**Coreless micro steering servo for the SCX30, a 1/30 scale crawler**

**Who needs it**
- Owners who run and mend their own cars. They want steering that holds a wheel against a rock, and they pay for every stripped gear.

**Performance**
- 180 degrees of travel for pulses of 500 to 2500 microseconds, on 5 to 7.4 V
- Stall torque from cold: 0.069 N m at 5 V, 0.098 N m at 7.4 V, on a 10 mm horn
- Holds 0.069 N m continuously on 7.4 V
- 60 degrees in 0.12 s, unloaded, at 7.4 V
- Free play at the horn: 1.5 degrees at most
- Draws 2.5 W at most in a stall
- Mass: 8.5 g at most

**Fit, fixed by the car (mm, from midway between the mounting screws, on top of their posts)**
- Two upright M1.4 screws, 10 apart, 2 in front of the body
- Output axis 3.9 toward one end and 6.25 behind the screws
- Spline: 28 teeth on 3.97, 3 exposed, tip 9.6 up, M1.6 horn screw
- Tray: 17 long, 11.5 behind the screws, floor 12.5 down, with a gap in the rear wall for the lead
- Well in the floor: 6.2 square, 15 down, centred 5.3 toward the other end and 5 behind the screws
- Locating boss on the front: 2.5 x 4.4, 0.5 proud, with an upright slot of 1.15 x 3.2, centred 5.4 down
- Receiver socket: keyed, three-way, 1.25 pitch

**Use and repair**
- Dust and grit, 0 to 40 °C, no immersion
- Gears and motor renewable with screwdrivers and a soldering iron

**Business**
- 3,000 a year
- Build cost €22 at most, with tooling repaid in the first year
- Our shop turns, mills, grinds, prints, bends sheet, moulds plastic and rubber, and hobs from module 0.3. Suppliers cover castings, sintered and moulded metal, springs, motors, bearings, electronics, heat treatment and plating.

## Design

**What the horn asks of a very small motor**

At 0.098 N m, a 10 mm horn pulls with 9.8 N. The well is 6.2 mm square, so a motor that uses it can't be a stock 6 mm can: only 0.1 mm a side would be left for wall and clearance. I take a 5 x 9 mm coreless motor, wound to order; a maker has yet to confirm its size. It stalls at 0.27 mN m on 5 V and 0.40 mN m on 7.4 V, and runs free at 38,000 rpm.

If the train passes 0.70 of the torque, the 5 V rating sets the lowest ratio: 0.069 / (0.00027 x 0.70) = 365. Sixty degrees in 0.12 s is 83.3 rpm, which caps it at 38,000 / 83.3 = 456. I settle on 396.

**Standing the motor in the well**

Lying down, the motor would need a crown or bevel mesh to reach an upright output. Standing on the main floor, it would lose the foot's 2.4 mm from its 9 mm length. So it stands in the corner with its tail in a 6 x 6 mm foot. The foot's room is 5.2 mm wide, which leaves walls of 0.4 mm and 0.1 mm round the can. All axes are then parallel, and plain spur gears will do.

**Five meshes on two pins**

The last mesh is 10:34. Four meshes in all would leave about 107:1 for the first three, or 4.8 each. That means a 48-tooth wheel of 3.7 mm radius on the pin beside the output, where the output's hub leaves only 2.8 mm. Five meshes fit: 9:32, three of 10:32 and 10:34 give 396:1.

Four compound gears stack alternately on two pins. The long pin stands 4.4 mm from the output. The short pin lies where its wheels mesh with both the motor and the long pin's gears. The first and second gears are the same piece, which saves a mould.

The last mesh carries 0.098 / 0.0034 = 29 N, so it gets module 0.2, flanks of 25 degrees and an output wheel 2.0 mm thick. I estimate 1,400 MPa on its flanks at full torque, still to be tested. The other meshes have module 0.15. The pins are bought, hardened and ground to 0.79 mm. The last mesh alone bends the long one with about 32 x 3.8 x 1.1 / 4.9 = 27 N mm, or 560 MPa.

**Teeth too fine for our hobs**

Our hobs start at module 0.3. A 32-tooth wheel would then be 9.6 mm across, wider than the tray allows. Metal injection moulding in 420 stainless makes wheel, pinion and bore together, and the steel can be hardened, as these flanks need, though the model doesn't call for it yet. The motor pinion is a bought brass one.

Each moulded pinion ends in a cone, so only its hub touches what lies above. The end floats need lengths within 0.035 mm. Pin seats are held to a 0.03 mm position zone, because looser placing soon costs the small teeth their overlap.

**Holding the output against the link**

The output gear is one piece: spline, wheel, stop tab, journals and a D at the bottom. Its supports are 7.3 mm apart, centre to centre. A 9.8 N pull at the tip puts 9.8 x 12.35 / 7.3 = 17 N on the upper one, and the teeth can add 21 N.

A plain bush there would cost about 38 x 0.1 x 2 = 8 N mm, over half of the torque in reserve. So the upper support is a shielded 4 x 7 x 2.5 mm ball bearing, and the less loaded lower one is a 2 x 4 x 1.5 mm sintered bush. A nylon washer takes thrust.

The tab meets two lugs on the middle case 5 degrees past each end of travel. At stall it presses with about 44 N on 0.86 mm², or 50 MPa, against a yield of about 275 for the aluminium.

**A case that is also the heat sink**

A moulded plastic case would be cheaper by the piece, but it needs three moulds at only 3,000 a year and conducts heat badly. Brass would turn an estimated 3.6 g of case into 11 g and break the mass limit. I mill all three pieces from 6061-T6 and anodise them.

Two seams divide the case by job: gears above, motor and potentiometer in the middle, wiring below. Each piece has its critical seats cut in one set-up. A spigot, made up of an arc and the two stop lugs, centres the top cover on the output. A peg at the far corner clocks it.

Only the output gear, its bearing, the last pinion and the long pin's end rise above the deck, in a tower tapered to a nose round the long pin. The mounting lugs are part of the top cover, close to the bearing load.

The motor's nose sits in a reamed hole, and heat-conducting silicone fills the gap round the can. I estimate 70 K/W from coil to air. Holding 0.069 N m takes 0.14 A, about 0.75 W in the warm coil, or 52 K.

**Sensing and wiring in what is left**

A 5 kilohm potentiometer, 2.2 mm high, fits under the output. A magnetic sensor would avoid track wear, but would sit beside the motor's magnet and cost more. The shaft's D is 0.02 mm tight in the rotor, so no play should enter the reading. It grips over only 0.45 mm of its length, round an outline of 4.7 mm. At an estimated 16 MPa and a friction of 0.2, that takes 16 x 4.7 x 0.45 x 0.2 = 7 N, a push with a screwdriver. A D that ended 0.2 mm short of the rotor's lower face would grip over 1.35 mm, and take 20 N and a punch.

The 0.8 mm board hangs on the potentiometer's legs beside the motor. Two 0.35 mm wires run down the foot's rear corner to the motor's tail. The ribbon lead leaves through a rubber grommet squeezed at the lower seam. A film insulates the floor under the solder joints.

**Building it and opening it again**

Bush and pins go into the middle case, then the motor from below. The greased gears, the washer and the output with its bearing follow from above. The top cover goes on with one short screw from the deck, because the motor fills that corner below.

The potentiometer is then pressed on from below and fixed with hot melt. The board is soldered. When two pads on it are bridged at switch-on, with the horn off, the controller is to turn the output slowly to both stops and store the centre and ends from them. The bottom cover closes with three 12 mm screws that reach the top cover. The M1 screws roll their own thread.

To renew gears, the owner removes the bottom cover, unsolders the board, softens the hot melt and draws off the potentiometer before lifting the top cover. With the top cover off, the motor can be pushed out downward from above its nose hole.

**Check against the brief**

- Travel: met, 180 degrees, with stops at 95 each way. The response to the pulses rests on the controller's program, which isn't in the model yet, and is to be tested.
- Stall torque from cold: to be tested. I expect 0.27 and 0.40 mN m x 396 x 0.70 = 0.075 and 0.111 N m, but the 0.70 is an estimate and the margin at 5 V is only about 8 per cent. At 40 °C the coil has 8 per cent more resistance and uses that up, so it needs fewer ohms; the 2.5 W leave room. A long stall warms the coil, and torque then falls below the rating.
- Continuous hold: to be tested. At 40 °C the coil would reach about 95 °C of its 155, but the thermistor that sleeps the bridge at a case temperature of about 75 °C may act first, and must then be set higher.
- Speed: to be tested. At the motor's free speed it is 0.104 s, before friction and the start from rest.
- Free play: to be tested; I expect about 1 degree.
- Power: met, 7.4² / 33.2 = 1.65 W of the 2.5.
- Mass: met, 7.3 g of the 8.5.
- Fit: met, but for the lead's gap, whose place the buyer must give. The body is 16.6 mm long of 17 and reaches 11.1 mm of 11.5 behind the screws over the grommet. It goes 12.0 mm of 12.5 down, and the foot 14.4 of 15. Screw positions, output, spline, boss and plug are as given.
- Dust and temperature: to be tested. Bearing shields and a ring of grease guard the collar, but there is no real seal.
- Repair: to be tested. The parts come out with the stated tools, and the potentiometer should go back on with about 7 N from a 4 mm screwdriver blade. Its pocket has 0.1 mm of play, so the centre can shift by a degree or so. The controller is therefore to find the centre and ends again from the two stops, so that the owner needs no programmer; the model still lacks that program. The push, the play in the reading and the search for the stops are to be tested before release. The short rolled threads in aluminium will not stand endless reopening. How many times they hold must be tested; longer screws from below, in deeper holes, would add some, but the deck screw has no room for that above the motor.
- Cost: not costed, so neither the €22 nor the tooling's payback in a year is shown. Quotes for the moulds and milling times are needed before release. Milled cases without dies, one mould for two gears and a potentiometer serve it.

There is no slip clutch, so a hard knock on a wheel goes straight into the teeth. Leaving it out saves room and parts, but owners pay for every stripped gear, so whether the teeth survive such knocks is still open and to be tested before release. If they don't, the horn needs a sprung saver.

design.py (build123d, millimetres) builds the pieces and their assembly, and ends with product, the parts list, where each made piece names the folder of its shop programs. Its other words: bodies: what moves as one, the first standing still; joins: how the copies of a body hold; joints: a tree, each at 0 in the pose drawn; couples: gears, screws, belts and cables; cables: drawn only; order: each copy with the way it comes from, and how far; show: about six seconds of the product at work; stands: false if it is held, hung or bolted down; mounted: what a wall, door or bench holds; part_of: the larger machine; yearly: how many are made in a year; spec: the ratings, loads, sizes and flows of such a product; drives: what moves each axis; tools: tool points with their payload; tolerances: datums, sizes and fits that matter, by piece. Part 1 of 2:

FILE: design.py
"""Coreless micro steering servo for a 1/30 scale crawler: 180 degrees, 0.098 N m at 7.4 V."""

from collections import namedtuple
from math import acos, asin, atan2, cos, degrees, dist, pi, radians, sin, tan

from build123d import *


# Case. x runs from the motor end, y from the middle, z from the foot's underside; the three case pieces share this origin.
LENGTH, WIDTH, CORNER_R, FOOT = 16.6, 8.5, 0.8, 6
FRONT, BACK = -WIDTH / 2, WIDTH / 2
Z_BASE, Z_LOW_SEAM, Z_HIGH_SEAM, Z_DECK, Z_TOWER, Z_COLLAR, Z_TIP = 2.4, 5.6, 12.4, 17.3, 20.7, 21, 24
TOP_CHAMFER, BASE_CHAMFER, BLEND_R, BLEND_SINK, EDGE_BREAK, LEAD_IN, MOUTH_ANGLE = 0.25, 0.25, 0.3, 0.01, 0.1, 0.3, 118
NOSE_R, COLLAR_D, COLLAR_BORE = 2.4, 5.5, 4.2

# Mounting face for the SCX30 crawler: two lugs that pass M1.4 screws, and a slotted boss
LUG_PITCH, LUG_OUT, LUG_HOLE, LUG_MOUTH, LUG_ROOT_R = 10, 2, 1.55, 1.85, 1.2
Z_LUG, LUG_R, LUG_FLANK = 14.4, 1.15, 28
Z_LUG_LIP, LUG_LIP_R, LUG_LIP_FLANK = 16.4, 1.45, 22
LUGS = [(LENGTH / 2 + side * LUG_PITCH / 2, FRONT - LUG_OUT) for side in (-1, 1)]
BOSS_W, BOSS_H, BOSS_OUT, BOSS_R, BOSS_BREAK, SLOT_W, SLOT_H = 2.5, 4.4, 0.5, 0.5, 0.05, 1.15, 3.2
Z_BOSS = (Z_LOW_SEAM + Z_HIGH_SEAM) / 2

# Gear train: five greased spur meshes, 396 to 1
# The pinions are shifted out and topped, which leaves lands of 0.065 and more; the contact ratios are 1.34 to 1.39.
# The wheels are thinned for the backlash, least where the horn feels it: about 1 degree there in all.
# The last two meshes have steeper flanks: 1150 MPa on them at 0.069 N m, and 1400 on the flanks and 330 at the roots at 0.098.
Teeth = namedtuple("Teeth", "module count shift addendum angle thinning")
FINE_MODULE, LAST_MODULE, SHIFT, PINION_ADDENDUM, ROOT_FILLET = 0.15, 0.2, 0.35, 0.9, 0.3
MOTOR_PINION = Teeth(FINE_MODULE, 9, SHIFT, PINION_ADDENDUM, 20, 0)
MIDDLE_PINION, MIDDLE_WHEEL = MOTOR_PINION._replace(count=10), Teeth(FINE_MODULE, 32, -SHIFT, 1, 20, 0.03)
THIRD_PINION, FOURTH_WHEEL = MIDDLE_PINION._replace(angle=22.5), MIDDLE_WHEEL._replace(addendum=1.05, angle=22.5, thinning=0.02)
LAST_PINION, OUTPUT_WHEEL = Teeth(LAST_MODULE, 10, SHIFT, PINION_ADDENDUM, 25, 0), Teeth(LAST_MODULE, 34, -SHIFT, 1.1, 25, 0.016)
FIRST_RATIO = MIDDLE_WHEEL.count / MOTOR_PINION.count
MIDDLE_RATIO = MIDDLE_WHEEL.count / MIDDLE_PINION.count
LAST_RATIO = OUTPUT_WHEEL.count / LAST_PINION.count
RATIO = FIRST_RATIO * MIDDLE_RATIO**3 * LAST_RATIO


def pitch_r(teeth):
    return teeth.module * teeth.count / 2


def tip_r(teeth):
    return pitch_r(teeth) + teeth.module * (teeth.addendum + teeth.shift)


def root_r(teeth):
    return pitch_r(teeth) - teeth.module * (1.25 - teeth.shift)


def polar(radius, angle, centre=(0, 0)):
    return (centre[0] + radius * cos(radians(angle)), centre[1] + radius * sin(radians(angle)))


def heading(start, end):
    return degrees(atan2(end[1] - start[1], end[0] - start[0]))


def apex(a, from_a, b, from_b):
    """The point at these distances from a and b, on the right of the line from a to b."""
    base = dist(a, b)
    return polar(from_a, heading(a, b) - degrees(acos((from_a**2 + base**2 - from_b**2) / (2 * from_a * base))), a)


# Axes: the motor stands in the foot, the long pin in the tower's nose, the short pin meshes with both
OUTPUT = (12.2, 0)
MOTOR = (FOOT / 2, FRONT + FOOT / 2)
LONG_PIN = (OUTPUT[0] - pitch_r(OUTPUT_WHEEL) - pitch_r(LAST_PINION), 0)
SHORT_PIN = apex(LONG_PIN, pitch_r(MIDDLE_WHEEL) + pitch_r(MIDDLE_PINION), MOTOR, pitch_r(MIDDLE_WHEEL) + pitch_r(MOTOR_PINION))

# Gear stack: the first and third gear on the short pin, the second and fourth on the long one
# The pins slip into drilled seats at both ends and lie captive between their floors, so they follow the cover without bending
PIN_SEAT_D, PIN_PLAY, GEAR_PLAY, END_FLOAT, PRESS = 0.8, 0.01, 0.015, 0.03, 0.02
PIN_D = PIN_SEAT_D - PIN_PLAY
GEAR_BORE = PIN_D + GEAR_PLAY
LONG_PIN_L, Z_LONG_PIN, SHORT_PIN_L, Z_SHORT_PIN, PIN_CHAMFER, PIN_MOUTH, PIN_SPARE = 8, 10.9, 6, 10.6, 0.15, 1.1, 0.15
Z_LONG_SEAT, Z_SHORT_SEAT = Z_LONG_PIN + LONG_PIN_L + PIN_SPARE, Z_SHORT_PIN + SHORT_PIN_L + PIN_SPARE
LOWER_FACE, THIRD_FACE, FOURTH_FACE, TOOTH_END = 0.5, 0.6, 1.2, 0.15
LOWER_GEAR_L, THIRD_GEAR_L, FOURTH_GEAR_L, MOTOR_PINION_L = 1.47, 2.15, 3.35, 0.8
Z_FIRST, Z_SECOND, PAD_H, PAD_D = 11.8, 12.6, 0.1, 1.6
Z_THIRD, Z_FOURTH = (z + LOWER_GEAR_L + END_FLOAT for z in (Z_FIRST, Z_SECOND))
Z_SHORT_PAD, Z_LONG_PAD = Z_FIRST - END_FLOAT, Z_SECOND - END_FLOAT
Z_CEILING, Z_NOSE_CEILING = Z_THIRD + THIRD_GEAR_L + END_FLOAT, Z_FOURTH + FOURTH_GEAR_L + END_FLOAT
OUTPUT_ROOM_R, OUTPUT_WHEEL_ROOM_R, WHEEL_ROOM_R, NOSE_ROOM_R, PINION_ROOM_R, ROOM_BLEND_R, ROOM_MOUTH = 3.65, 3.62, 2.6, 1.5, 1.1, 1, 0.15
RELIEF_NOTCH_D, RELIEF_NOTCH_OFF = 1.6, 1.1
# The top cover is located by a spigot about the output and clocked by a peg at the far corner
Z_SPIGOT, SPIGOT_PLAY, SPIGOT_INNER_R, SPIGOT_END, PEG_D, PEG_HOLE, PEG_CHAMFER = 14.1, 0.02, 3, 1, 1.2, 1.25, 0.2

# Output gear. The spline takes micro servo horns with 28 teeth on 3.97, and an M1.6 horn screw
SPLINE_D, SPLINE_TEETH, GROOVE_DEPTH, GROOVE_W, GROOVE_FLOOR_W, GROOVE_OUT, Z_SPLINE = 3.97, 28, 0.17, 0.33, 0.08, 0.05, 20.8
TIP_CHAMFER_W, TIP_CHAMFER_H = 0.3, 0.45
HORN_SCREW_D, HORN_THREAD_L, HORN_DRILL_D, HORN_DRILL_L, HORN_MOUTH = 1.6, 3, 1.25, 3.8, 1.85
Z_WHEEL, OUTPUT_FACE, HUB_D, SHOULDER_D = 15.5, 2, 3.2, 4.5
# The drive is short, and grips the potentiometer's rotor over 0.45 only, so that a screwdriver can push it on with about 7 N
JOURNAL_D, DRIVE_D, DRIVE_FLAT, Z_DRIVE_END, Z_DRIVE_TOP, DRIVE_CHAMFER = 1.97, 1.6, 0.4, 9.5, 10.8, 0.2
# SMR74ZZ on a js5 journal, in an H7 seat
BEARING_BORE, BEARING_D, BEARING_W, BEARING_RING, Z_BEARING, RELIEF_D, RELIEF_H = 4, 7, 2.5, 0.4, 17.7, 6.3, 0.1
BEARING_SEAT_D = BEARING_D + 0.01
# The bush is sold oversize (r7), and closes to H7 in its reamed H7 seat
BUSH_BORE, BUSH_SEAT_D, BUSH_L, BUSH_PASS_D, BUSH_MOUTH = 2, 4, 1.5, 3.5, 4.4
BUSH_D, Z_BUSH = BUSH_SEAT_D + PRESS, Z_HIGH_SEAM - BUSH_L
# A push on the spline ends on the washer, with the bearing still 0.17 over the last pinion and the drive's shoulder 0.32 over the potentiometer's rotor
WASHER_BORE, WASHER_T, OUTPUT_FLOAT = 2.1, 0.2, 0.08
Z_HUB = Z_HIGH_SEAM + WASHER_T + OUTPUT_FLOAT
TRAVEL, OVERTRAVEL = 180, 5
TAB_T, TAB_REACH, STOP_INNER_R = 1, 2.85, 2.3

# Motor and potentiometer hang under the gear deck. Both come from makers of servo parts, the motor wound to order:
# a stock 6 mm can is as wide as the whole foot. Their sizes are assumed
Z_MOTOR, Z_UNDER_DECK, GLUE_GAP = 10.3, 10.5, 0.1
MOTOR_D, MOTOR_L, MOTOR_SHAFT_D, MOTOR_SHAFT_OUT, MOTOR_NOSE_D, MOTOR_NOSE_H = 5, 9, 0.6, 2.1, 2, 0.8
MOTOR_NOSE_HOLE = MOTOR_NOSE_D + 0.02  # reamed: the nose sets the first mesh, and the glue fills the gap round the can
MOTOR_PINION_BORE, MOTOR_TAG_OFF, MOTOR_TAG_D, MOTOR_TAG_L = MOTOR_SHAFT_D - PRESS / 2, 1.3, 0.4, 0.5
POT_D, POT_H, POT_TAB_W, POT_TAB_REACH, POT_ROTOR_D, ROTOR_FLOAT, ROTOR_MOUTH = 6.3, 2.2, 3.6, 4.7, 3, 0.1, 0.25
POT_LEG_D, POT_LEG_L, POT_LEG_PITCH, POT_LEG_OFF = 0.35, 2.4, 1.27, 4.1
POT_LEGS = [(-POT_LEG_OFF, k * POT_LEG_PITCH) for k in (-1, 0, 1)]
Z_POT = Z_UNDER_DECK - POT_H

# Board, its bay and the lead. The board's origin lies on the output axis
BOARD_R, BOARD_REACH, BOARD_CORNER_R, BOARD_PLAY, LEDGE, LIP_PLAY = 3.5, 5.75, 1.15, 0.12, 0.35, 0.04
BAY_R, BAY_REACH, BAY_CORNER_R = BOARD_R + BOARD_PLAY, BOARD_REACH + BOARD_PLAY, BOARD_CORNER_R + BOARD_PLAY
BOARD_T, Z_BOARD, Z_FLOOR, Z_FOOT_FLOOR, FOOT_ROOM, FILM_T = 0.8, 6.3, 3, 0.5, 5.2, 0.1
Z_LIP, Z_LEDGE = Z_BOARD - BOARD_PLAY, Z_BOARD + BOARD_T + BOARD_PLAY
LEAD_D, MOTOR_WIRE_D, LEAD_X, Z_LEAD, WIRE_HOLE, LEAD_HOLE_PITCH = 0.6, 0.35, 10.1, 4.4, 0.55, 1.1
LEAD_HOLES = [(LEAD_X - OUTPUT[0] + k * LEAD_HOLE_PITCH, -2.6) for k in (-1, 0, 1)]
MOTOR_HOLES = [(-4.95, k * POT_LEG_PITCH) for k in (-1.5, 0.5)]
WIRE_CORNER, WIRE_ROOM_D, FUNNEL = tuple(v + FOOT_ROOM / 2 - CORNER_R for v in MOTOR), 4.2, 0.4
NOTCH_W, NOTCH_H, GROMMET_SQUEEZE, LEAD_GRIP, FLANGE_T, FLANGE_RIM = 3.4, 2.1, 0.45, 0.1, 0.6, 0.35
PLUG_L, PLUG_W, PLUG_GRIP_W, PLUG_H, PLUG_PITCH, PLUG_AT, LOOP_R = 4, 4.2, 5.5, 3.2, 1.25, (9.6, 8), 3.5

# Case screws, M1. The smallest tap here is M1.6, so they roll their own thread in a pilot hole
SCREW_D, SCREW_PITCH, HEAD_D, HEAD_H, SCREW_PASS_D, PILOT_D = 1, 0.25, 1.6, 0.45, 1.1, 0.9
# Three go in from below
LONG_SCREW_L, SHORT_SCREW_L, SCREW_INSET, HEAD_SEAT_D, PILOT_L = 12, 6, 1.15, 1.7, 3.3
CORNER_SCREWS = [(SCREW_INSET, BACK - SCREW_INSET), (LENGTH - SCREW_INSET, BACK - SCREW_INSET), (LENGTH - SCREW_INSET, FRONT + SCREW_INSET)]
PEG = (SCREW_INSET, FRONT + SCREW_INSET)
# The fourth goes in from the deck, since the motor fills that corner
DECK_SCREW, DECK_SEAT_D, Z_DECK_SEAT, SCREW_RELIEF_D, Z_SCREW_RELIEF = (5.3, -3), 1.9, 16.65, 1.5, 10.6

UP, DOWN = (Align.CENTER, Align.CENTER, Align.MIN), (Align.CENTER, Align.CENTER, Align.MAX)


def level(z):
    return Plane.XY.offset(z)


def from_below(z):
    """A plane at z for holes that go upward; its y runs against the product's."""
    return Plane((0, 0, z), x_dir=(1, 0, 0), z_dir=(0, 0, -1))


def flipped(points):
    return [(x, -y) for x, y in points]


def flats(builder, z):
    return [face for face in builder.faces().filter_by(Plane.XY) if abs(face.center().Z - z) < 1e-4]


def rim(builder, z):
    """The outer edges of the flat faces at height z."""
    return [edge for face in flats(builder, z) for edge in face.outer_wire().edges()]


def mouths(builder, z):
    """The edges of the openings in the flat faces at height z."""
    return [edge for face in flats(builder, z) for wire in face.inner_wires() for edge in wire.edges()]


# Outlines


def case_outline():
    with BuildSketch() as plan:
        with Locations((LENGTH / 2, 0)):
            RectangleRounded(LENGTH, WIDTH, CORNER_R)
    return plan.sketch


def lugged_outline(radius, flank):
    """The case with both lugs: a round tip, flanks that flare toward the case, and filleted roots."""
    with BuildSketch() as plan:
        add(case_outline())
        with Locations(*LUGS):
            Circle(radius)
            tip_x, tip_y = polar(radius, -flank)
            root_x = tip_x + (LUG_OUT - tip_y) * tan(radians(flank))
            Polygon((-tip_x, tip_y), (tip_x, tip_y), (root_x, LUG_OUT), (-root_x, LUG_OUT), align=None)
        offset(amount=LUG_ROOT_R)
        offset(amount=-LUG_ROOT_R)
    return plan.sketch


def tower_outline():
    """Square at the output end; from the round about the output it tapers to the nose about the long pin."""
    taper = 90 + degrees(asin((BACK - NOSE_R) / dist(OUTPUT, LONG_PIN)))
    with BuildSketch() as plan:
        with BuildLine():
            end = FilletPolyline((LENGTH, 0), (LENGTH, BACK), (OUTPUT[0], BACK), radius=CORNER_R)
            shoulder = CenterArc(OUTPUT, BACK, 90, taper - 90)
            nose = CenterArc(LONG_PIN, NOSE_R, taper, 180 - taper)
            Line(shoulder @ 1, nose @ 0)
            mirror(about=Plane.XZ)
        make_face()
    return plan.sketch


def boss_outline():
    """Seen from the front: x along the case, y up."""
    with BuildSketch() as plan:
        with Locations((LENGTH / 2, Z_BOSS)):
            RectangleRounded(BOSS_W, BOSS_H, BOSS_R)
            SlotOverall(SLOT_H, SLOT_W, rotation=90, mode=Mode.SUBTRACT)
    return plan.sketch


def foot_outline():
    with BuildSketch() as plan:
        with Locations(MOTOR):
            RectangleRounded(FOOT, FOOT, CORNER_R)
    return plan.sketch


def gear_room_outline():
    """The room that the wheels and the motor pinion turn in."""
    with BuildSketch() as plan:
        for centre, radius in ((OUTPUT, OUTPUT_ROOM_R), (LONG_PIN, WHEEL_ROOM_R), (SHORT_PIN, WHEEL_ROOM_R), (MOTOR, PINION_ROOM_R)):
            with Locations(centre):
                Circle(radius)
        offset(amount=ROOM_BLEND_R)
        offset(amount=-ROOM_BLEND_R)
    return plan.sketch


def first_room_outline():
    """The first wheel's pocket in the gear deck. A notch opens it into the top of the long pin's seat, where it would leave a skin."""
    with BuildSketch() as plan:
        with Locations(SHORT_PIN):
            Circle(WHEEL_ROOM_R)
        with Locations(polar(RELIEF_NOTCH_OFF, heading(LONG_PIN, SHORT_PIN), LONG_PIN)):
            Circle(RELIEF_NOTCH_D / 2)
    return plan.sketch


def spigot_outline():
    """An arc round the tab's track and the two stops: together they centre the top cover on the output."""
    with BuildSketch() as plan:
        with Locations(OUTPUT):
            Circle(OUTPUT_ROOM_R - SPIGOT_PLAY)
            Circle(SPIGOT_INNER_R, mode=Mode.SUBTRACT)
        with Locations((OUTPUT[0] + SPIGOT_END, 0)):
            Rectangle(WIDTH, WIDTH, align=(Align.MAX, Align.CENTER), mode=Mode.SUBTRACT)
        add(stop_outline())
    return plan.sketch


def stop_outline():
    """Two lugs; the output gear's tab lies flat against them just beyond each end of the travel."""
    angle = TRAVEL / 2 + OVERTRAVEL
    face = polar(TAB_T / 2, angle + 90, OUTPUT)
    with BuildSketch() as plan:
        Polygon(face, polar(WIDTH, angle, face), polar(WIDTH, 170, face), align=None)
        with Locations(OUTPUT):
            Circle(OUTPUT_ROOM_R - SPIGOT_PLAY, mode=Mode.INTERSECT)
            Circle(STOP_INNER_R, mode=Mode.SUBTRACT)
        with Locations(LONG_PIN):
            Circle(WHEEL_ROOM_R, mode=Mode.SUBTRACT)
        mirror(about=Plane.XZ)
    return plan.sketch


def bay_outline(inset=0):
    """The board's bay about the output axis: round at the tower end, square toward the motor."""
    radius, reach = BAY_R - inset, BAY_REACH - inset
    with BuildSketch() as plan:
        with BuildLine():
            FilletPolyline((0, radius), (-reach, radius), (-reach, -radius), (0, -radius), radius=BAY_CORNER_R - inset)
            CenterArc((0, 0), radius, -90, 180)
        make_face()
    return plan.sketch


def pot_outline(play=0):
    """The potentiometer's round body and the tab that keys it."""
    with BuildSketch() as plan:
        Circle(POT_D / 2 + play)
        RectangleRounded(POT_TAB_REACH + play, POT_TAB_W + 2 * play, CORNER_R + play, align=(Align.MAX, Align.CENTER))
    return plan.sketch


def drive_outline(play=0):
    """The D that turns the potentiometer."""
    with BuildSketch() as plan:
        Circle(DRIVE_D / 2 + play)
        with Locations((DRIVE_FLAT + play, 0)):
            Rectangle(DRIVE_D, 2 * DRIVE_D, align=(Align.MIN, Align.CENTER), mode=Mode.SUBTRACT)
    return plan.sketch


def foot_room_outline():
    with BuildSketch() as plan:
        with Locations(MOTOR):
            RectangleRounded(FOOT_ROOM, FOOT_ROOM, CORNER_R)
    return plan.sketch


def wire_way_outline(front):
    """The opening from the motor's pocket into the bay, which the motor wires cross."""
    end, back = OUTPUT[0] - BAY_REACH + BAY_CORNER_R, MOTOR[1] + FOOT_ROOM / 2
    with BuildSketch() as plan:
        Polygon((MOTOR[0], front), (end, front), (end, back), (MOTOR[0], back), align=None)
    return plan.sketch


def groove_outline():
    """The spline's V grooves."""
    with BuildSketch() as plan:
        with PolarLocations(SPLINE_D / 2, SPLINE_TEETH):
            Polygon((-GROOVE_DEPTH, -GROOVE_FLOOR_W / 2), (GROOVE_OUT, -GROOVE_W / 2), (GROOVE_OUT, GROOVE_W / 2), (-GROOVE_DEPTH, GROOVE_FLOOR_W / 2), align=None)
    return plan.sketch


def tooth_outline(teeth):
    """Involute teeth, two arcs to a flank, with rounded roots; the first one lies on +x."""
    angle, root, top = radians(teeth.angle), root_r(teeth), tip_r(teeth)
    base = pitch_r(teeth) * cos(angle)
    start = base if base > root + teeth.module / 5 else root - teeth.module / 10

    def flank(radius, side):
        pressure = acos(min(base / radius, 1))
        half = (pi / 2 + 2 * teeth.shift * tan(angle) - teeth.thinning / teeth.module) / teeth.count + tan(angle) - angle - tan(pressure) + pressure
        return polar(radius, side * degrees(half))

    with BuildSketch(mode=Mode.PRIVATE) as tooth:
        with BuildLine():
            for side in (-1, 1):
                points = [flank(start + (top - start) * (k / 4) ** 1.5, side) for k in range(5)]
                ThreePointArc(*points[:3])
                ThreePointArc(*points[2:])
            RadiusArc(flank(top, -1), flank(top, 1), -top)
            Polyline(flank(start, 1), flank(root - teeth.module, 1), flank(root - teeth.module, -1), flank(start, -1))
        make_face()
    with BuildSketch() as plan:
        Circle(root)
        with PolarLocations(0, teeth.count):
            add(tooth.sketch)
        fillet([corner for corner in plan.vertices() if abs(Vector(corner).length - root) < 1e-4], ROOT_FILLET * teeth.module)
    return plan.sketch


# Case


def room_round(outline, z, way):
    """The air round a step that stands on the level z and rises this way, 1 or -1; it leaves a blend that runs into the step's wall."""
    with BuildPart(mode=Mode.PRIVATE) as air:
        with BuildSketch(level(z)):
            Rectangle(4 * LENGTH, 4 * WIDTH)
            add(offset(outline, -BLEND_SINK, mode=Mode.PRIVATE), mode=Mode.SUBTRACT)
        extrude(amount=way * 2 * BLEND_R)
        fillet(mouths(air, z), BLEND_R)
    return air.part


def make_top_cover():
    with BuildPart() as cover:
        extrude(level(Z_HIGH_SEAM) * case_outline(), Z_LUG - Z_HIGH_SEAM)
        extrude(level(Z_LUG) * lugged_outline(LUG_R, LUG_FLANK), Z_LUG_LIP - Z_LUG)
        # The deck's chamfer runs on up through the blend at the tower's root
        extrude(level(Z_LUG_LIP) * lugged_outline(LUG_LIP_R, LUG_LIP_FLANK), Z_DECK + BLEND_R - Z_LUG_LIP)
        chamfer(rim(cover, Z_DECK + BLEND_R), TOP_CHAMFER + BLEND_R)
        chamfer(rim(cover, Z_HIGH_SEAM), EDGE_BREAK)
        add(room_round(tower_outline(), Z_DECK, 1), mode=Mode.SUBTRACT)
        extrude(level(Z_LUG_LIP) * tower_outline(), Z_TOWER - Z_LUG_LIP)
        chamfer(rim(cover, Z_TOWER), TOP_CHAMFER)
        with Locations((*OUTPUT, Z_TOWER)):
            Cone(COLLAR_D / 2, COLLAR_D / 2 - (Z_COLLAR - Z_TOWER), Z_COLLAR - Z_TOWER, align=UP)
        with Locations(level(Z_DECK)):
            with Locations(*LUGS):
                CounterSinkHole(LUG_HOLE / 2, LUG_MOUTH / 2, counter_sink_angle=MOUTH_ANGLE)
            with Locations(DECK_SCREW):
                CounterBoreHole(SCREW_PASS_D / 2, DECK_SEAT_D / 2, Z_DECK - Z_DECK_SEAT)
        # Gear room, with a lead-in for the spigot
        extrude(level(Z_HIGH_SEAM) * gear_room_outline(), Z_CEILING - Z_HIGH_SEAM, mode=Mode.SUBTRACT)
        with Locations((*LONG_PIN, Z_CEILING)):
            Cylinder(NOSE_ROOM_R, Z_NOSE_CEILING - Z_CEILING, align=UP, mode=Mode.SUBTRACT)
        chamfer([edge for edge in mouths(cover, Z_HIGH_SEAM) if dist(tuple(edge.arc_center)[:2], DECK_SCREW) > PIN_D / 4], ROOM_MOUTH)
        # Room for the output wheel, then the bearing seat, whose shoulder touches the outer ring only
        seat, shoulder, relief = BEARING_SEAT_D / 2, Z_BEARING + BEARING_W, Z_BEARING + BEARING_W + RELIEF_H
        with BuildSketch(Plane.XZ):
            with Locations(OUTPUT):
                Polygon(
                    (0, Z_CEILING), (OUTPUT_WHEEL_ROOM_R, Z_CEILING), (OUTPUT_WHEEL_ROOM_R, Z_BEARING), (seat + EDGE_BREAK, Z_BEARING), (seat, Z_BEARING + EDGE_BREAK),
                    (seat, shoulder), (RELIEF_D / 2, shoulder), (RELIEF_D / 2, relief), (COLLAR_BORE / 2, relief), (COLLAR_BORE / 2, Z_COLLAR), (0, Z_COLLAR), align=None,
                )
        revolve(axis=Axis((*OUTPUT, 0), (0, 0, 1)), mode=Mode.SUBTRACT)
        # Seats for the pins' upper ends, the peg's hole, and pilot holes for the long screws
        for centre, start, end in ((LONG_PIN, Z_NOSE_CEILING, Z_LONG_SEAT), (SHORT_PIN, Z_CEILING, Z_SHORT_SEAT)):
            with Locations(from_below(start) * Pos(*flipped([centre])[0])):
                CounterSinkHole(PIN_SEAT_D / 2, PIN_MOUTH / 2, end - start, counter_sink_angle=MOUTH_ANGLE)
        with Locations(from_below(Z_HIGH_SEAM)):
            with Locations(*flipped(CORNER_SCREWS)):
                CounterSinkHole(PILOT_D / 2, SCREW_PASS_D / 2, PILOT_L, counter_sink_angle=90)
            with Locations(*flipped([PEG])):
                CounterSinkHole(PEG_HOLE / 2, PEG_HOLE / 2 + ROOM_MOUTH, Z_SPIGOT + LEAD_IN - Z_HIGH_SEAM, counter_sink_angle=90)
    return cover.part


def make_middle_case():
    with BuildPart() as case:
        extrude(level(Z_LOW_SEAM) * case_outline(), Z_HIGH_SEAM - Z_LOW_SEAM)
        chamfer(rim(case, Z_LOW_SEAM) + rim(case, Z_HIGH_SEAM), EDGE_BREAK)
        extrude(Plane.XZ.offset(-FRONT) * boss_outline(), BOSS_OUT)
        chamfer(case.faces().sort_by(Axis.Y)[0].edges(), BOSS_BREAK)
        # Spigot with the travel stops, and the peg
        extrude(level(Z_HIGH_SEAM) * spigot_outline(), Z_SPIGOT - Z_HIGH_SEAM)
        chamfer([edge for edge in rim(case, Z_SPIGOT) if edge.geom_type == GeomType.CIRCLE and edge.radius > OUTPUT_ROOM_R - EDGE_BREAK], LEAD_IN)
        with Locations((*PEG, Z_HIGH_SEAM)):
            Cylinder(PEG_D / 2, Z_SPIGOT - PEG_CHAMFER - Z_HIGH_SEAM, align=UP)
        with Locations((*PEG, Z_SPIGOT)):
            Cone(PEG_D / 2, PEG_D / 2 - PEG_CHAMFER, PEG_CHAMFER, align=DOWN)
        # The first wheel's pocket, and a thrust pad round each pin
        with Locations((*LONG_PIN, Z_HIGH_SEAM)):
            Cylinder(PAD_D / 2, Z_LONG_PAD - Z_HIGH_SEAM, align=UP)
        extrude(level(Z_SHORT_PAD - PAD_H) * first_room_outline(), Z_SPIGOT - Z_SHORT_PAD, mode=Mode.SUBTRACT)
        with Locations((*SHORT_PIN, Z_SHORT_PAD)):
            Cylinder(PAD_D / 2, PAD_H, align=DOWN)
        # From below: the board's bay with its ledge, the potentiometer's pocket and the motor's bore
        extrude(Pos(*OUTPUT, Z_LOW_SEAM) * bay_outline(), Z_LEDGE - Z_LOW_SEAM, mode=Mode.SUBTRACT)
        with Locations((*MOTOR, Z_LOW_SEAM)):
            Cylinder((MOTOR_D + GLUE_GAP) / 2, Z_MOTOR - Z_LOW_SEAM, align=UP, mode=Mode.SUBTRACT)
        chamfer(mouths(case, Z_LOW_SEAM), EDGE_BREAK)
        for outline, top in ((bay_outline(LEDGE), Z_POT), (pot_outline(GLUE_GAP), Z_UNDER_DECK)):
            extrude(Pos(*OUTPUT, Z_LEDGE) * outline, top - Z_LEDGE, mode=Mode.SUBTRACT)
        with Locations((*DECK_SCREW, Z_LOW_SEAM)):
            Cylinder(SCREW_RELIEF_D / 2, Z_SCREW_RELIEF - Z_LOW_SEAM, align=UP, mode=Mode.SUBTRACT)
        with Locations(from_below(Z_MOTOR) * Pos(*flipped([MOTOR])[0])):
            CounterSinkHole(MOTOR_NOSE_HOLE / 2, MOTOR_NOSE_HOLE / 2 + LEAD_IN, Z_HIGH_SEAM - Z_MOTOR, counter_sink_angle=90)
        # From above: the seats of bush and pins, and the holes for the screws
        with Locations((*OUTPUT, Z_HIGH_SEAM)):
            CounterSinkHole(BUSH_SEAT_D / 2, BUSH_MOUTH / 2, BUSH_L, counter_sink_angle=90)
            Hole(BUSH_PASS_D / 2)
        for centre, top, bottom in ((LONG_PIN, Z_LONG_PAD, Z_LONG_PIN), (SHORT_PIN, Z_SHORT_PAD, Z_SHORT_PIN)):
            with Locations((*centre, top)):
                CounterSinkHole(PIN_SEAT_D / 2, PIN_SEAT_D / 2 + EDGE_BREAK, top - bottom, counter_sink_angle=90)
        for spots, diameter in (([DECK_SCREW], PILOT_D), (CORNER_SCREWS, SCREW_PASS_D)):
            with Locations(*spots):
                Hole(diameter / 2)
    return case.part


def make_bottom_cover():
    with BuildPart() as cover:
        # The underside's chamfer runs on down through the blend at the foot's root
        extrude(level(Z_BASE - BLEND_R) * case_outline(), Z_LOW_SEAM - Z_BASE + BLEND_R)
        chamfer(rim(cover, Z_BASE - BLEND_R), BASE_CHAMFER + BLEND_R)
        chamfer(rim(cover, Z_LOW_SEAM), EDGE_BREAK)
        add(room_round(foot_outline(), Z_BASE, -1), mode=Mode.SUBTRACT)
        extrude(foot_outline(), Z_FLOOR)
        chamfer(rim(cover, 0), BASE_CHAMFER)
        # The lip locates the cover in the bay and backs the board, which hangs on the potentiometer's legs
        extrude(Pos(*OUTPUT, Z_LOW_SEAM) * bay_outline(LIP_PLAY), Z_LIP - Z_LOW_SEAM)
        chamfer(rim(cover, Z_LIP), EDGE_BREAK)
        # Room for the board's parts, the motor's tail and the wires
        extrude(Pos(*OUTPUT, Z_FLOOR) * bay_outline(LEDGE), Z_LIP - Z_FLOOR, mode=Mode.SUBTRACT)
        extrude(level(Z_FOOT_FLOOR) * foot_room_outline(), Z_LIP - Z_FOOT_FLOOR, mode=Mode.SUBTRACT)
        extrude(level(Z_FLOOR) * wire_way_outline(LEDGE - BAY_R), Z_LIP - Z_FLOOR, mode=Mode.SUBTRACT)
        extrude(level(Z_LOW_SEAM) * wire_way_outline(FRONT), Z_LIP - Z_LOW_SEAM, mode=Mode.SUBTRACT)
        # Both motor wires lie in the rear corner of the foot, 0.85 deep; a wide room and a funnel lead them in
        with Locations((*WIRE_CORNER, Z_FLOOR)):
            Cylinder(WIRE_ROOM_D / 2, Z_LIP - Z_FLOOR, align=UP, mode=Mode.SUBTRACT)
            Cone(CORNER_R - EDGE_BREAK, CORNER_R + FUNNEL, FUNNEL + EDGE_BREAK, align=DOWN, mode=Mode.SUBTRACT)
        # Notch for the grommet, and seats for the screw heads
        with Locations((LEAD_X, BACK, Z_LOW_SEAM - NOTCH_H)):
            Box(NOTCH_W, WIDTH / 2, WIDTH, align=UP, mode=Mode.SUBTRACT)
        with Locations(from_below(Z_BASE)):
            with Locations(*flipped(CORNER_SCREWS)):
                CounterBoreHole(SCREW_PASS_D / 2, HEAD_SEAT_D / 2, Z_FLOOR - Z_BASE)
    return cover.part


# Gears. Modules under 0.3 can't be hobbed here, so they are metal injection moulded in steel


def compound_gear(wheel, face, pinion, length):
    """A wheel on z = 0 and the pinion above it, in one piece. The pinion's teeth end in a cone, so that only its hub meets what lies above"""
    hub = root_r(pinion) - END_FLOAT
    with BuildPart() as gear:
        extrude(level(face) * tooth_outline(pinion), length - face)
        with BuildSketch(Plane.XZ):
            Polygon((hub, length), (2 * tip_r(pinion) - hub, length - 2 * TOOTH_END), (2 * tip_r(pinion) - hub, length), align=None)
        revolve(axis=Axis.Z, mode=Mode.SUBTRACT)
        extrude(tooth_outline(wheel), face)
        with Locations(from_below(0)):
            CounterSinkHole(GEAR_BORE / 2, GEAR_BORE / 2 + EDGE_BREAK, counter_sink_angle=90)
    return gear.part


def make_first_gear():
    return compound_gear(MIDDLE_WHEEL, LOWER_FACE, MIDDLE_PINION, LOWER_GEAR_L)


def make_second_gear():
    """The same piece as the first gear, from the same mould."""
    return make_first_gear()


def make_third_gear():
    return compound_gear(MIDDLE_WHEEL, THIRD_FACE, THIRD_PINION, THIRD_GEAR_L)


def make_fourth_gear():
    return compound_gear(FOURTH_WHEEL, FOURTH_FACE, LAST_PINION, FOURTH_GEAR_L)


def make_output_gear():
    """Spline, journal, wheel, hub, lower journal and drive in one piece, about its own axis; heights as in the case."""
    with BuildPart() as gear:
        with BuildSketch(Plane.XZ):
            Polygon(
                (0, Z_DRIVE_END), (DRIVE_D / 2, Z_DRIVE_END), (DRIVE_D / 2, Z_DRIVE_TOP), (JOURNAL_D / 2, Z_DRIVE_TOP + DRIVE_CHAMFER),
                (JOURNAL_D / 2, Z_HUB), (HUB_D / 2, Z_HUB), (HUB_D / 2, Z_WHEEL + OUTPUT_FACE), (SHOULDER_D / 2, Z_WHEEL + OUTPUT_FACE),
                (SHOULDER_D / 2, Z_BEARING), (BEARING_BORE / 2, Z_BEARING), (BEARING_BORE / 2, Z_BEARING + BEARING_W), (SPLINE_D / 2, Z_BEARING + BEARING_W + LEAD_IN),
                (SPLINE_D / 2, Z_TIP - TIP_CHAMFER_H), (SPLINE_D / 2 - TIP_CHAMFER_W, Z_TIP), (0, Z_TIP), align=None,
            )
        revolve(axis=Axis.Z)
        extrude(level(Z_SPLINE) * groove_outline(), Z_TIP - Z_SPLINE, mode=Mode.SUBTRACT)
        with Locations((0, 0, Z_TIP)):
            CounterSinkHole(HORN_SCREW_D / 2, HORN_MOUTH / 2, HORN_THREAD_L, counter_sink_angle=90)
            Hole(HORN_DRILL_D / 2, HORN_DRILL_L)
        # Wheel, stop tab, and the flat that turns the potentiometer, with a lead-in all round the D
        extrude(level(Z_WHEEL) * tooth_outline(OUTPUT_WHEEL), OUTPUT_FACE)
        with Locations((0, 0, Z_HUB)):
            Box(TAB_REACH, TAB_T, Z_WHEEL - Z_HUB, align=(Align.MIN, Align.CENTER, Align.MIN))
        with Locations((DRIVE_FLAT, 0, Z_DRIVE_TOP)):
            Box(DRIVE_D, DRIVE_D, Z_DRIVE_TOP - Z_DRIVE_END, align=(Align.MIN, Align.CENTER, Align.MAX), mode=Mode.SUBTRACT)
        chamfer(rim(gear, Z_DRIVE_END), DRIVE_CHAMFER)
    return gear.part


# Electrics


def make_control_board():
    with BuildPart() as board:
        extrude(bay_outline(BOARD_PLAY), BOARD_T)
        with Locations(*POT_LEGS, *LEAD_HOLES, *MOTOR_HOLES):
            Hole(WIRE_HOLE / 2)
    return board.part


def make_insulating_film():
    with BuildPart() as film:
        extrude(bay_outline(LEDGE + BOARD_PLAY), FILM_T)
    return film.part


def make_grommet():
    """Drawn free: the middle case squeezes it by 18 % into its notch and onto the ribbon lead. z runs along the lead from the wall's inner face; y is up in the case."""
    top, height, wall = Z_LOW_SEAM - Z_LEAD + GROMMET_SQUEEZE, NOTCH_H + GROMMET_SQUEEZE, BACK - BAY_R + LEDGE
    with BuildPart() as grommet:
        with Locations((0, top, 0)):
            Box(NOTCH_W, height, wall, align=(Align.CENTER, Align.MAX, Align.MAX))
        with Locations((0, top, 0), (0, top, -wall - FLANGE_T)):
            Box(NOTCH_W + 2 * FLANGE_RIM, height + FLANGE_RIM, FLANGE_T, align=(Align.CENTER, Align.MAX, Align.MIN))
        fillet(grommet.edges().group_by(Axis.Z)[0], FLANGE_RIM)
        with BuildSketch():
            SlotOverall(3 * LEAD_D, LEAD_D - LEAD_GRIP)
        extrude(amount=WIDTH, both=True, mode=Mode.SUBTRACT)
    return grommet.part


# Bought parts


def ring(bore, diameter, height, edge=0):
    with BuildPart() as part:
        Cylinder(diameter / 2, height, align=UP)
        Hole(bore / 2)
        if edge:
            chamfer(part.edges().filter_by(GeomType.CIRCLE), edge)
    return part.part


def make_motor_can():
    """The front face lies on z = 0; two solder tags stand on the rear cap."""
    with BuildPart() as can:
        Cylinder(MOTOR_D / 2, MOTOR_L, align=DOWN)
        fillet(can.edges().filter_by(GeomType.CIRCLE), 0.3)
        Cylinder(MOTOR_NOSE_D / 2, MOTOR_NOSE_H, align=UP)
        chamfer(rim(can, MOTOR_NOSE_H), EDGE_BREAK)
        with Locations(*((0, side * MOTOR_TAG_OFF, -MOTOR_L) for side in (-1, 1))):
            Cylinder(MOTOR_TAG_D / 2, MOTOR_TAG_L, align=DOWN)
        Hole(MOTOR_SHAFT_D / 2 + END_FLOAT, MOTOR_L - 1.5)
    return can.part


def make_motor_shaft():
    with BuildPart() as shaft:
        with Locations((0, 0, MOTOR_SHAFT_OUT)):
            Cylinder(MOTOR_SHAFT_D / 2, MOTOR_SHAFT_OUT + MOTOR_L - 2, align=DOWN)
        chamfer(shaft.edges().group_by(Axis.Z)[-1], EDGE_BREAK)
    return shaft.part


def make_motor_pinion():
    with BuildPart() as gear:
        extrude(tooth_outline(MOTOR_PINION), MOTOR_PINION_L)
        with Locations(from_below(0)):
            CounterSinkHole(MOTOR_PINION_BORE / 2, MOTOR_PINION_BORE / 2 + EDGE_BREAK, counter_sink_angle=90)
    return gear.part


def make_potentiometer_body():
    with BuildPart() as pot:
        extrude(pot_outline(), POT_H)
        chamfer(rim(pot, POT_H), LEAD_IN)
        Hole(POT_ROTOR_D / 2 + END_FLOAT)
        with Locations(*POT_LEGS):
            Cylinder(POT_LEG_D / 2, POT_LEG_L, align=DOWN)
    return pot.part


def make_potentiometer_rotor():
    """Its D is 0.02 tight on the shaft, so it follows without play."""
    height = POT_H - 2 * ROTOR_FLOAT
    with BuildPart() as rotor:
        Cylinder(POT_ROTOR_D / 2, height, align=UP)
        extrude(drive_outline(-PRESS / 2), height, mode=Mode.SUBTRACT)
        chamfer(mouths(rotor, height), ROTOR_MOUTH)
    return rotor.part


def make_bearing_inner_ring():
    return ring(BEARING_BORE, BEARING_BORE + 2 * BEARING_RING, BEARING_W, EDGE_BREAK)


def make_bearing_outer_ring():
    with BuildPart() as outer:
        add(ring(BEARING_D - 2 * BEARING_RING, BEARING_D, BEARING_W, EDGE_BREAK))
        with Locations((0, 0, RELIEF_H)):
            add(ring(BEARING_BORE + 2 * (BEARING_RING + END_FLOAT), BEARING_D - BEARING_RING, BEARING_W - 2 * RELIEF_H))
    return outer.part


def make_lower_bush():
    return ring(BUSH_BORE, BUSH_D, BUSH_L, EDGE_BREAK)


def make_thrust_washer():
    return ring(WASHER_BORE, HUB_D, WASHER_T)


def gear_pin(length):
    with BuildPart() as pin:
        Cylinder(PIN_D / 2, length, align=UP)
        chamfer(pin.edges().filter_by(GeomType.CIRCLE), PIN_CHAMFER)
    return pin.part


def make_long_pin():
    return gear_pin(LONG_PIN_L)


def make_short_pin():
    return gear_pin(SHORT_PIN_L)


def case_screw(length):
    """A cross-recessed pan head; the head bears on z = 0."""
    with BuildPart() as screw:
        Cylinder(HEAD_D / 2, HEAD_H, align=UP)
        fillet(screw.edges().group_by(Axis.Z)[-1], HEAD_H / 2)
        with BuildSketch(level(HEAD_H)):
            for turn in (0, 90):
                Rectangle(SCREW_D, SCREW_PITCH, rotation=turn)
        extrude(amount=-2 * HEAD_H / 3, mode=Mode.SUBTRACT)
        Cylinder(SCREW_D / 2, length, align=DOWN)
        chamfer(screw.edges().group_by(Axis.Z)[0], SCREW_PITCH / 2)
    return screw.part


def make_long_screw():
    return case_screw(LONG_SCREW_L)


def make_deck_screw():
    return case_screw(SHORT_SCREW_L)


def make_plug():
    """Lies on z = 0; the wires enter at y = 0, between two finger grips, and two ribs key it."""
    with BuildPart() as plug:
        Box(PLUG_W, PLUG_L, PLUG_H - LEAD_D, align=(Align.CENTER, Align.MIN, Align.MIN))
        chamfer(plug.edges().group_by(Axis.Y)[-1], 2 * EDGE_BREAK)
        Box(PLUG_GRIP_W, LEAD_D, PLUG_H - LEAD_D, align=(Align.CENTER, Align.MIN, Align.MIN))
        with Locations(*((side * PLUG_PITCH, 0, 0) for side in (-1, 1))):
            Box(LEAD_D, PLUG_L - LEAD_D, PLUG_H, align=(Align.CENTER, Align.MIN, Align.MIN))
        with BuildSketch(Plane.XZ.offset(-PLUG_L)):
            with Locations((0, PLUG_PITCH)):
                with GridLocations(PLUG_PITCH, 0, 3, 1):
                    Rectangle(LEAD_D, LEAD_D)
        extrude(amount=PLUG_L / 2, mode=Mode.SUBTRACT)
    return plug.part


def meshed(pinion, centre, wheel, wheel_centre, wheel_turn):
    """The turn of a pinion that puts its teeth into the gaps of its wheel."""
    line = heading(centre, wheel_centre)
    return (line - (180 - (line + 180 - wheel_turn) * wheel.count) / pinion.count) % 360

FOURTH_TURN = meshed(LAST_PINION, LONG_PIN, OUTPUT_WHEEL, OUTPUT, 0)
THIRD_TURN = meshed(THIRD_PINION, SHORT_PIN, FOURTH_WHEEL, LONG_PIN, FOURTH_TURN)
SECOND_TURN = meshed(MIDDLE_PINION, LONG_PIN, MIDDLE_WHEEL, SHORT_PIN, THIRD_TURN)
FIRST_TURN = meshed(MIDDLE_PINION, SHORT_PIN, MIDDLE_WHEEL, LONG_PIN, SECOND_TURN)
MOTOR_TURN = meshed(MOTOR_PINION, MOTOR, MIDDLE_WHEEL, SHORT_PIN, FIRST_TURN)

# The horn is packed loose and the mounting screws belong to the car; neither is drawn.
if __name__ == "__main__":
    long_screw = make_long_screw()
    assembly = Compound(children=[
        Location((0, 0, 0)) * make_middle_case(),  # Middle case-1
        Location((0, 0, 0)) * make_top_cover(),  # Top cover-1
        Location((0, 0, 0)) * make_bottom_cover(),  # Bottom cover-1
        Location((*OUTPUT, 0)) * make_output_gear(),  # Output gear-1
        Location((*LONG_PIN, Z_FOURTH), FOURTH_TURN) * make_fourth_gear(),  # Fourth gear-1
        Location((*SHORT_PIN, Z_THIRD), THIRD_TURN) * make_third_gear(),  # Third gear-1
        Location((*LONG_PIN, Z_SECOND), SECOND_TURN) * make_second_gear(),  # Second gear-1
        Location((*SHORT_PIN, Z_FIRST), FIRST_TURN) * make_first_gear(),  # First gear-1
        Location((*MOTOR, Z_MOTOR + MOTOR_SHAFT_OUT - MOTOR_PINION_L), MOTOR_TURN) * make_motor_pinion(),  # Motor pinion-1
        Location((*MOTOR, Z_MOTOR), heading(MOTOR, WIRE_CORNER)) * make_motor_can(),  # Motor can-1
        Location((*MOTOR, Z_MOTOR)) * make_motor_shaft(),  # Motor shaft-1
        Location((*LONG_PIN, Z_LONG_PIN)) * make_long_pin(),  # Long pin-1
        Location((*SHORT_PIN, Z_SHORT_PIN)) * make_short_pin(),  # Short pin-1
        Location((*OUTPUT, Z_BEARING)) * make_bearing_inner_ring(),  # Bearing inner ring-1
        Location((*OUTPUT, Z_BEARING)) * make_bearing_outer_ring(),  # Bearing outer ring-1
        Location((*OUTPUT, Z_BUSH)) * make_lower_bush(),  # Lower bush-1
        Location((*OUTPUT, Z_HIGH_SEAM)) * make_thrust_washer(),  # Thrust washer-1
        Location((*OUTPUT, Z_POT)) * make_potentiometer_body(),  # Potentiometer body-1
        Location((*OUTPUT, Z_POT + ROTOR_FLOAT)) * make_potentiometer_rotor(),  # Potentiometer rotor-1
        Location((*OUTPUT, Z_BOARD)) * make_control_board(),  # Control board-1
        Location((*OUTPUT, Z_FLOOR)) * make_insulating_film(),  # Insulating film-1
        Location((LEAD_X, BAY_R - LEDGE, Z_LEAD), (90, 0, 0)) * make_grommet(),  # Grommet-1
        Location((*PLUG_AT, 0), 90) * make_plug(),  # Plug-1
        Location((*DECK_SCREW, Z_DECK_SEAT)) * make_deck_screw(),  # Deck screw-1
        *[Location((*spot, Z_FLOOR), (180, 0, 0)) * long_screw for spot in CORNER_SCREWS],  # Long screw
    ])

Z_UP, Z_DOWN, REARWARD = [0, 0, 1], [0, 0, -1], [0, 1, 0]
CASE_METAL, GEAR_STEEL = "aluminium 6061-T6", "stainless steel 420"
MOTOR_RPM, MOTOR_OHMS, MOTOR_STALL, TORQUE_AT_5V, TORQUE_AT_7V4, HORN_R = 38000, 32, 0.4, 0.069, 0.098, 10
MOTOR_NAME = f"coreless motor 5 x 9, shaft 0.6, 7.4 V, {MOTOR_OHMS} ohms, class F winding, {MOTOR_RPM} rpm, stall 0.41 mN m at 0.23 A"
POT_NAME = "servo potentiometer 5k linear, 6.3 x 2.2, 220 degrees, hollow D rotor"
BEARING_NAME = "ball bearing SMR74ZZ, stainless, two shields, greased, 4 x 7 x 2.5"
GREASE = "synthetic PTFE gear grease, NLGI 1"  # 20 mg a servo; friction 0.08 to 0.1 on steel


def screw_entry(length, grams):
    thread = {"male": True, "d": SCREW_D, "pitch": -SCREW_PITCH, "from": [0, 0, 0], "to": [0, 0, -length]}
    return {"bought": f"thread-rolling micro screw M1 x {length}, cross recess, locking patch", "material": "steel", "finish": "blackened steel", "grams": grams, "threads": [thread]}


# Bands that the meshes and the end floats need. Each case piece has its seats and thrust faces cut in one set-up
BORE_BAND, SEAT_ZONE, CUT_PLACE, MOULDED_PLACE = 0.02, 0.03, 0.02, 0.035
THRUST_R = (PIN_MOUTH + PAD_D) / 4


def pin_seat(centre, z):
    return {"at": [*centre, z], "size": [0, BORE_BAND], "position": SEAT_ZONE}


def thrust_face(centre, radius, z, place=CUT_PLACE):
    return {"at": [*polar(radius, -90, centre), z], "place": place}


def gear_bands(pinion, length):
    """The bore, and the length from the wheel's underside to the pinion's hub."""
    bore, hub = {"at": [0, 0, length / 2], "size": [0, BORE_BAND]}, (GEAR_BORE / 2 + root_r(pinion) - END_FLOAT) / 2
    return {"datums": [[0, PAD_D, 0], bore["at"]], "features": [bore, thrust_face((0, 0), hub, length, MOULDED_PLACE)]}


def hinge(name, centre, z):
    return {"name": name, "type": "hinge", "on": "case", "moves": name, "at": [*centre, z], "axis": Z_UP}


def lead_wire(way, colour):
    """One core of the ribbon lead: down from the board, out through the grommet, round to the plug."""
    x, y = LEAD_HOLES[way + 1]
    ribbon, bend, radius = LEAD_X + way * LEAD_D, Z_BOARD - Z_LEAD, LOOP_R - way * LEAD_D
    loop = (LEAD_X + LOOP_R, PLUG_AT[1] + LOOP_R)
    return {"d": LEAD_D, "finish": colour, "through": [
        ["case", [OUTPUT[0] + x, y, Z_BOARD], Z_DOWN],
        ["case", [OUTPUT[0] + x, y + bend, Z_LEAD], REARWARD],
        ["case", [ribbon, BAY_R - LEDGE - FLANGE_T, Z_LEAD], REARWARD],
        ["case", [ribbon, BACK + FLANGE_T, Z_LEAD], REARWARD],
        *(["case", [*polar(radius, 180 - 90 * k, loop), Z_LEAD + (PLUG_PITCH - Z_LEAD) * k / 3], [*polar(1, 90 - 90 * k), 0]] for k in range(4)),
        ["case", [PLUG_AT[0], PLUG_AT[1] + way * PLUG_PITCH, PLUG_PITCH], [-1, 0, 0]],
    ]}


def motor_wire(side, colour):
    """From its hole in the board, down the can in the foot's rear corner, where a bead of glue holds it, to a tag on the motor's tail."""
    x, y = MOTOR_HOLES[side > 0]
    diagonal, z_tail = heading(MOTOR, WIRE_CORNER), Z_MOTOR - MOTOR_L
    corner, tag = polar(MOTOR_D / 2 + MOTOR_WIRE_D, diagonal + side * 4, MOTOR), polar(MOTOR_TAG_OFF, diagonal + side * 90, MOTOR)
    return {"d": MOTOR_WIRE_D, "finish": colour, "through": [
        ["case", [OUTPUT[0] + x, y, Z_BOARD], Z_DOWN],
        ["case", [*corner, Z_BASE], Z_DOWN],
        ["case", [*polar(MOTOR_TAG_D / 2, heading(tag, corner), tag), z_tail - MOTOR_TAG_L + MOTOR_WIRE_D / 2], [*polar(1, heading(corner, tag)), 0]],
    ]}


product = {
    "name": "Coreless micro servo for a 1/30 crawler",
    "yearly": 3000,
    "pieces": {
        "Top cover": {"folder": "top_cover", "material": CASE_METAL, "finish": "#242424 anodised aluminium"},
        "Middle case": {"folder": "middle_case", "material": CASE_METAL, "finish": "#a855a0 anodised aluminium"},
        "Bottom cover": {"folder": "bottom_cover", "material": CASE_METAL, "finish": "#242424 anodised aluminium"},
        "Output gear": {"folder": "output_gear", "material": GEAR_STEEL, "finish": "polished stainless steel"},
        "Fourth gear": {"folder": "fourth_gear", "material": GEAR_STEEL, "finish": "stainless steel"},
        "Third gear": {"folder": "third_gear", "material": GEAR_STEEL, "finish": "stainless steel"},
        "Second gear": {"folder": "first_gear", "material": GEAR_STEEL, "finish": "stainless steel"},
        "First gear": {"folder": "first_gear", "material": GEAR_STEEL, "finish": "stainless steel"},
        "Control board": {"folder": "control_board", "material": "FR4", "finish": "green"},
        "Insulating film": {"folder": "insulating_film", "material": "PET", "finish": "#d08a1e plastic"},
        "Grommet": {"folder": "grommet", "material": "rubber NBR", "finish": "black rubber"},
        "Motor can": {"bought": MOTOR_NAME, "material": "steel, nickel plated", "finish": "nickel", "grams": 0.85},
        "Motor shaft": {"bought": MOTOR_NAME, "material": "stainless steel", "finish": "steel", "grams": 0.02},
        "Motor pinion": {"bought": "cut brass motor pinion, module 0.15, 9 teeth, for a 0.6 shaft", "material": "brass C360", "finish": "brass", "grams": 0.009},
        "Potentiometer body": {"bought": POT_NAME, "material": "PBT", "finish": "green plastic", "grams": 0.13},
        "Potentiometer rotor": {"bought": POT_NAME, "material": "acetal", "finish": "black plastic", "grams": 0.02},
        "Bearing inner ring": {"bought": BEARING_NAME, "material": "stainless steel 440C", "finish": "steel", "grams": 0.1},
        "Bearing outer ring": {"bought": BEARING_NAME, "material": "stainless steel 440C", "finish": "steel", "grams": 0.23},
        "Lower bush": {"bought": "sintered bronze bush 2 x 4 x 1.5, oiled", "material": "sintered bronze", "finish": "bronze", "grams": 0.09},
        "Thrust washer": {"bought": "nylon washer 2.1 x 3.2 x 0.2", "material": "PA6", "finish": "white plastic", "grams": 0.001},
        "Long pin": {"bought": "hardened and ground gear pin 0.79 x 8, within 0.002, stainless", "material": "stainless steel 440C", "finish": "steel", "grams": 0.03},
        "Short pin": {"bought": "hardened and ground gear pin 0.79 x 6, within 0.002, stainless", "material": "stainless steel 440C", "finish": "steel", "grams": 0.02},
        "Long screw": screw_entry(LONG_SCREW_L, 0.06),
        "Deck screw": screw_entry(SHORT_SCREW_L, 0.03),
        "Plug": {"bought": "keyed 3-way servo plug, 1.25 pitch, 1 A", "material": "PA6", "finish": "white plastic", "grams": 0.05},
    },
    "tolerances": {
        "Middle case": {"features": [
            pin_seat(LONG_PIN, Z_LONG_PIN + PIN_D / 2), pin_seat(SHORT_PIN, Z_SHORT_PIN + PIN_D / 2),
            {"at": [*MOTOR, Z_MOTOR + MOTOR_NOSE_H], "size": "H7", "position": SEAT_ZONE},
            thrust_face(LONG_PIN, THRUST_R, Z_LONG_PAD), thrust_face(SHORT_PIN, THRUST_R, Z_SHORT_PAD),
            thrust_face(OUTPUT, (BUSH_SEAT_D + BUSH_PASS_D) / 4, Z_BUSH),
        ]},
        "Top cover": {"features": [
            pin_seat(LONG_PIN, Z_LONG_SEAT - PIN_D / 2), pin_seat(SHORT_PIN, Z_SHORT_SEAT - PIN_D / 2),
            thrust_face(LONG_PIN, THRUST_R, Z_NOSE_CEILING), thrust_face(SHORT_PIN, THRUST_R, Z_CEILING),
            thrust_face(OUTPUT, (BEARING_SEAT_D + RELIEF_D) / 4, Z_BEARING + BEARING_W),
        ]},
        "Output gear": {
            "datums": [[STOP_INNER_R, 0, Z_HUB], [BEARING_BORE / 2, 0, Z_BEARING + BEARING_W / 2]],
            "features": [thrust_face((0, 0), (SHOULDER_D + BEARING_BORE) / 4, Z_BEARING, MOULDED_PLACE)],
        },
        "Fourth gear": gear_bands(LAST_PINION, FOURTH_GEAR_L),
        "Third gear": gear_bands(THIRD_PINION, THIRD_GEAR_L),
        "Second gear": gear_bands(MIDDLE_PINION, LOWER_GEAR_L),
        "First gear": gear_bands(MIDDLE_PINION, LOWER_GEAR_L),
    },
    "bodies": {
        "case": ["Middle case-1"],
        "output": ["Output gear-1", "Bearing inner ring-1", "Potentiometer rotor-1"],
        "fourth gear": ["Fourth gear-1"],
        "third gear": ["Third gear-1"],
        "second gear": ["Second gear-1"],
        "first gear": ["First gear-1"],
        "rotor": ["Motor shaft-1", "Motor pinion-1"],
    },
    "joins": [
        ["Lower bush-1", "Middle case-1", "press"],
        ["Motor can-1", "Middle case-1", "glue"],  # heat-conducting silicone; the motor can be pushed out through its nose hole
        ["Potentiometer body-1", "Middle case-1", "glue"],  # a dab of polyamide hot melt at the tab: it holds to 120 C, and lets go under an iron
        ["Potentiometer rotor-1", "Output gear-1", "press"],
        ["Potentiometer body-1", "Control board-1", "solder"],
        ["Insulating film-1", "Bottom cover-1", "glue"],
        ["Motor pinion-1", "Motor shaft-1", "press"],
        ["Bearing inner ring-1", "Output gear-1", "press"],
    ],
    "joints": [
        hinge("output", OUTPUT, Z_BEARING) | {"range": [-TRAVEL / 2, TRAVEL / 2]},  # the controller's; the tab meets its stops 5 degrees further on
        hinge("fourth gear", LONG_PIN, Z_FOURTH),
        hinge("third gear", SHORT_PIN, Z_THIRD),
        hinge("second gear", LONG_PIN, Z_SECOND),
        hinge("first gear", SHORT_PIN, Z_FIRST),
        hinge("rotor", MOTOR, Z_MOTOR),
    ],
    "couples": [
        {"follows": "fourth gear", "drive": "output", "ratio": -LAST_RATIO, "between": ["Fourth gear-1", "Output gear-1"]},
        {"follows": "third gear", "drive": "fourth gear", "ratio": -MIDDLE_RATIO, "between": ["Third gear-1", "Fourth gear-1"]},
        {"follows": "second gear", "drive": "third gear", "ratio": -MIDDLE_RATIO, "between": ["Second gear-1", "Third gear-1"]},
        {"follows": "first gear", "drive": "second gear", "ratio": -MIDDLE_RATIO, "between": ["First gear-1", "Second gear-1"]},
        {"follows": "rotor", "drive": "first gear", "ratio": -FIRST_RATIO, "between": ["Motor pinion-1", "First gear-1"]},
    ],
    # Through 1.2 ohms of bridge and lead the motor stalls at 0.27 mN m on 5 V and 0.40 on 7.4 V. Greased, with a friction of 0.1 on teeth
    # and pins, the train passes 0.70: 0.075 and 0.111 N m. Unloaded it turns 60 degrees in 0.104 s.
    # The can is bonded into the case, about 70 K/W from coil to air. On 7.4 V the rating takes 0.14 A and 0.62 W, and can be held for good
    # with the coil 52 K warm. A stall takes 1.6 W, and less as the coil warms: it settles at 110 C of the winding's 155.
    "drives": [{"joint": "output", "by": ["Motor can-1", "Motor shaft-1"], "rated": TORQUE_AT_5V, "peak": TORQUE_AT_7V4, "speed": round(6 * MOTOR_RPM / RATIO), "brake": False}],
    "tools": [{"on": "Output gear-1", "at": [*OUTPUT, Z_TIP], "payload_kg": 0.7}],
    # Rails: VIN, 5 to 7.4 V and 0.22 A at stall, comes from the receiver by the red and brown cores (plug 1 A, 32 AWG);
    #   +3V3, 5 mA, comes from regulator U3 and feeds controller U1, the logic of bridge U2 and the potentiometer.
    # Motor: bridge U2 (1.76 A), by the red and blue wires. Thermistor R2 puts U2 to sleep, without the program, while the case is over about 75 C.
    # Potentiometer: three legs soldered through the board; its wiper goes to an analogue input of U1.
    #   U1 finds its centre and ends from the two stops, horn off, when two pads on the board's underside are bridged at switch-on, before the bottom cover goes on.
    # Pulse: orange core, through R1 to U1. There is no brake or stop button.
    # U1's program, which runs the position loop, finds the stops and lets the motor coast after a stall or when the pulses cease, is left out
    "cables": [
        lead_wire(-1, "brown plastic"), lead_wire(0, "red plastic"), lead_wire(1, "orange plastic"),
        motor_wire(-1, "red plastic"), motor_wire(1, "blue plastic"),
    ],
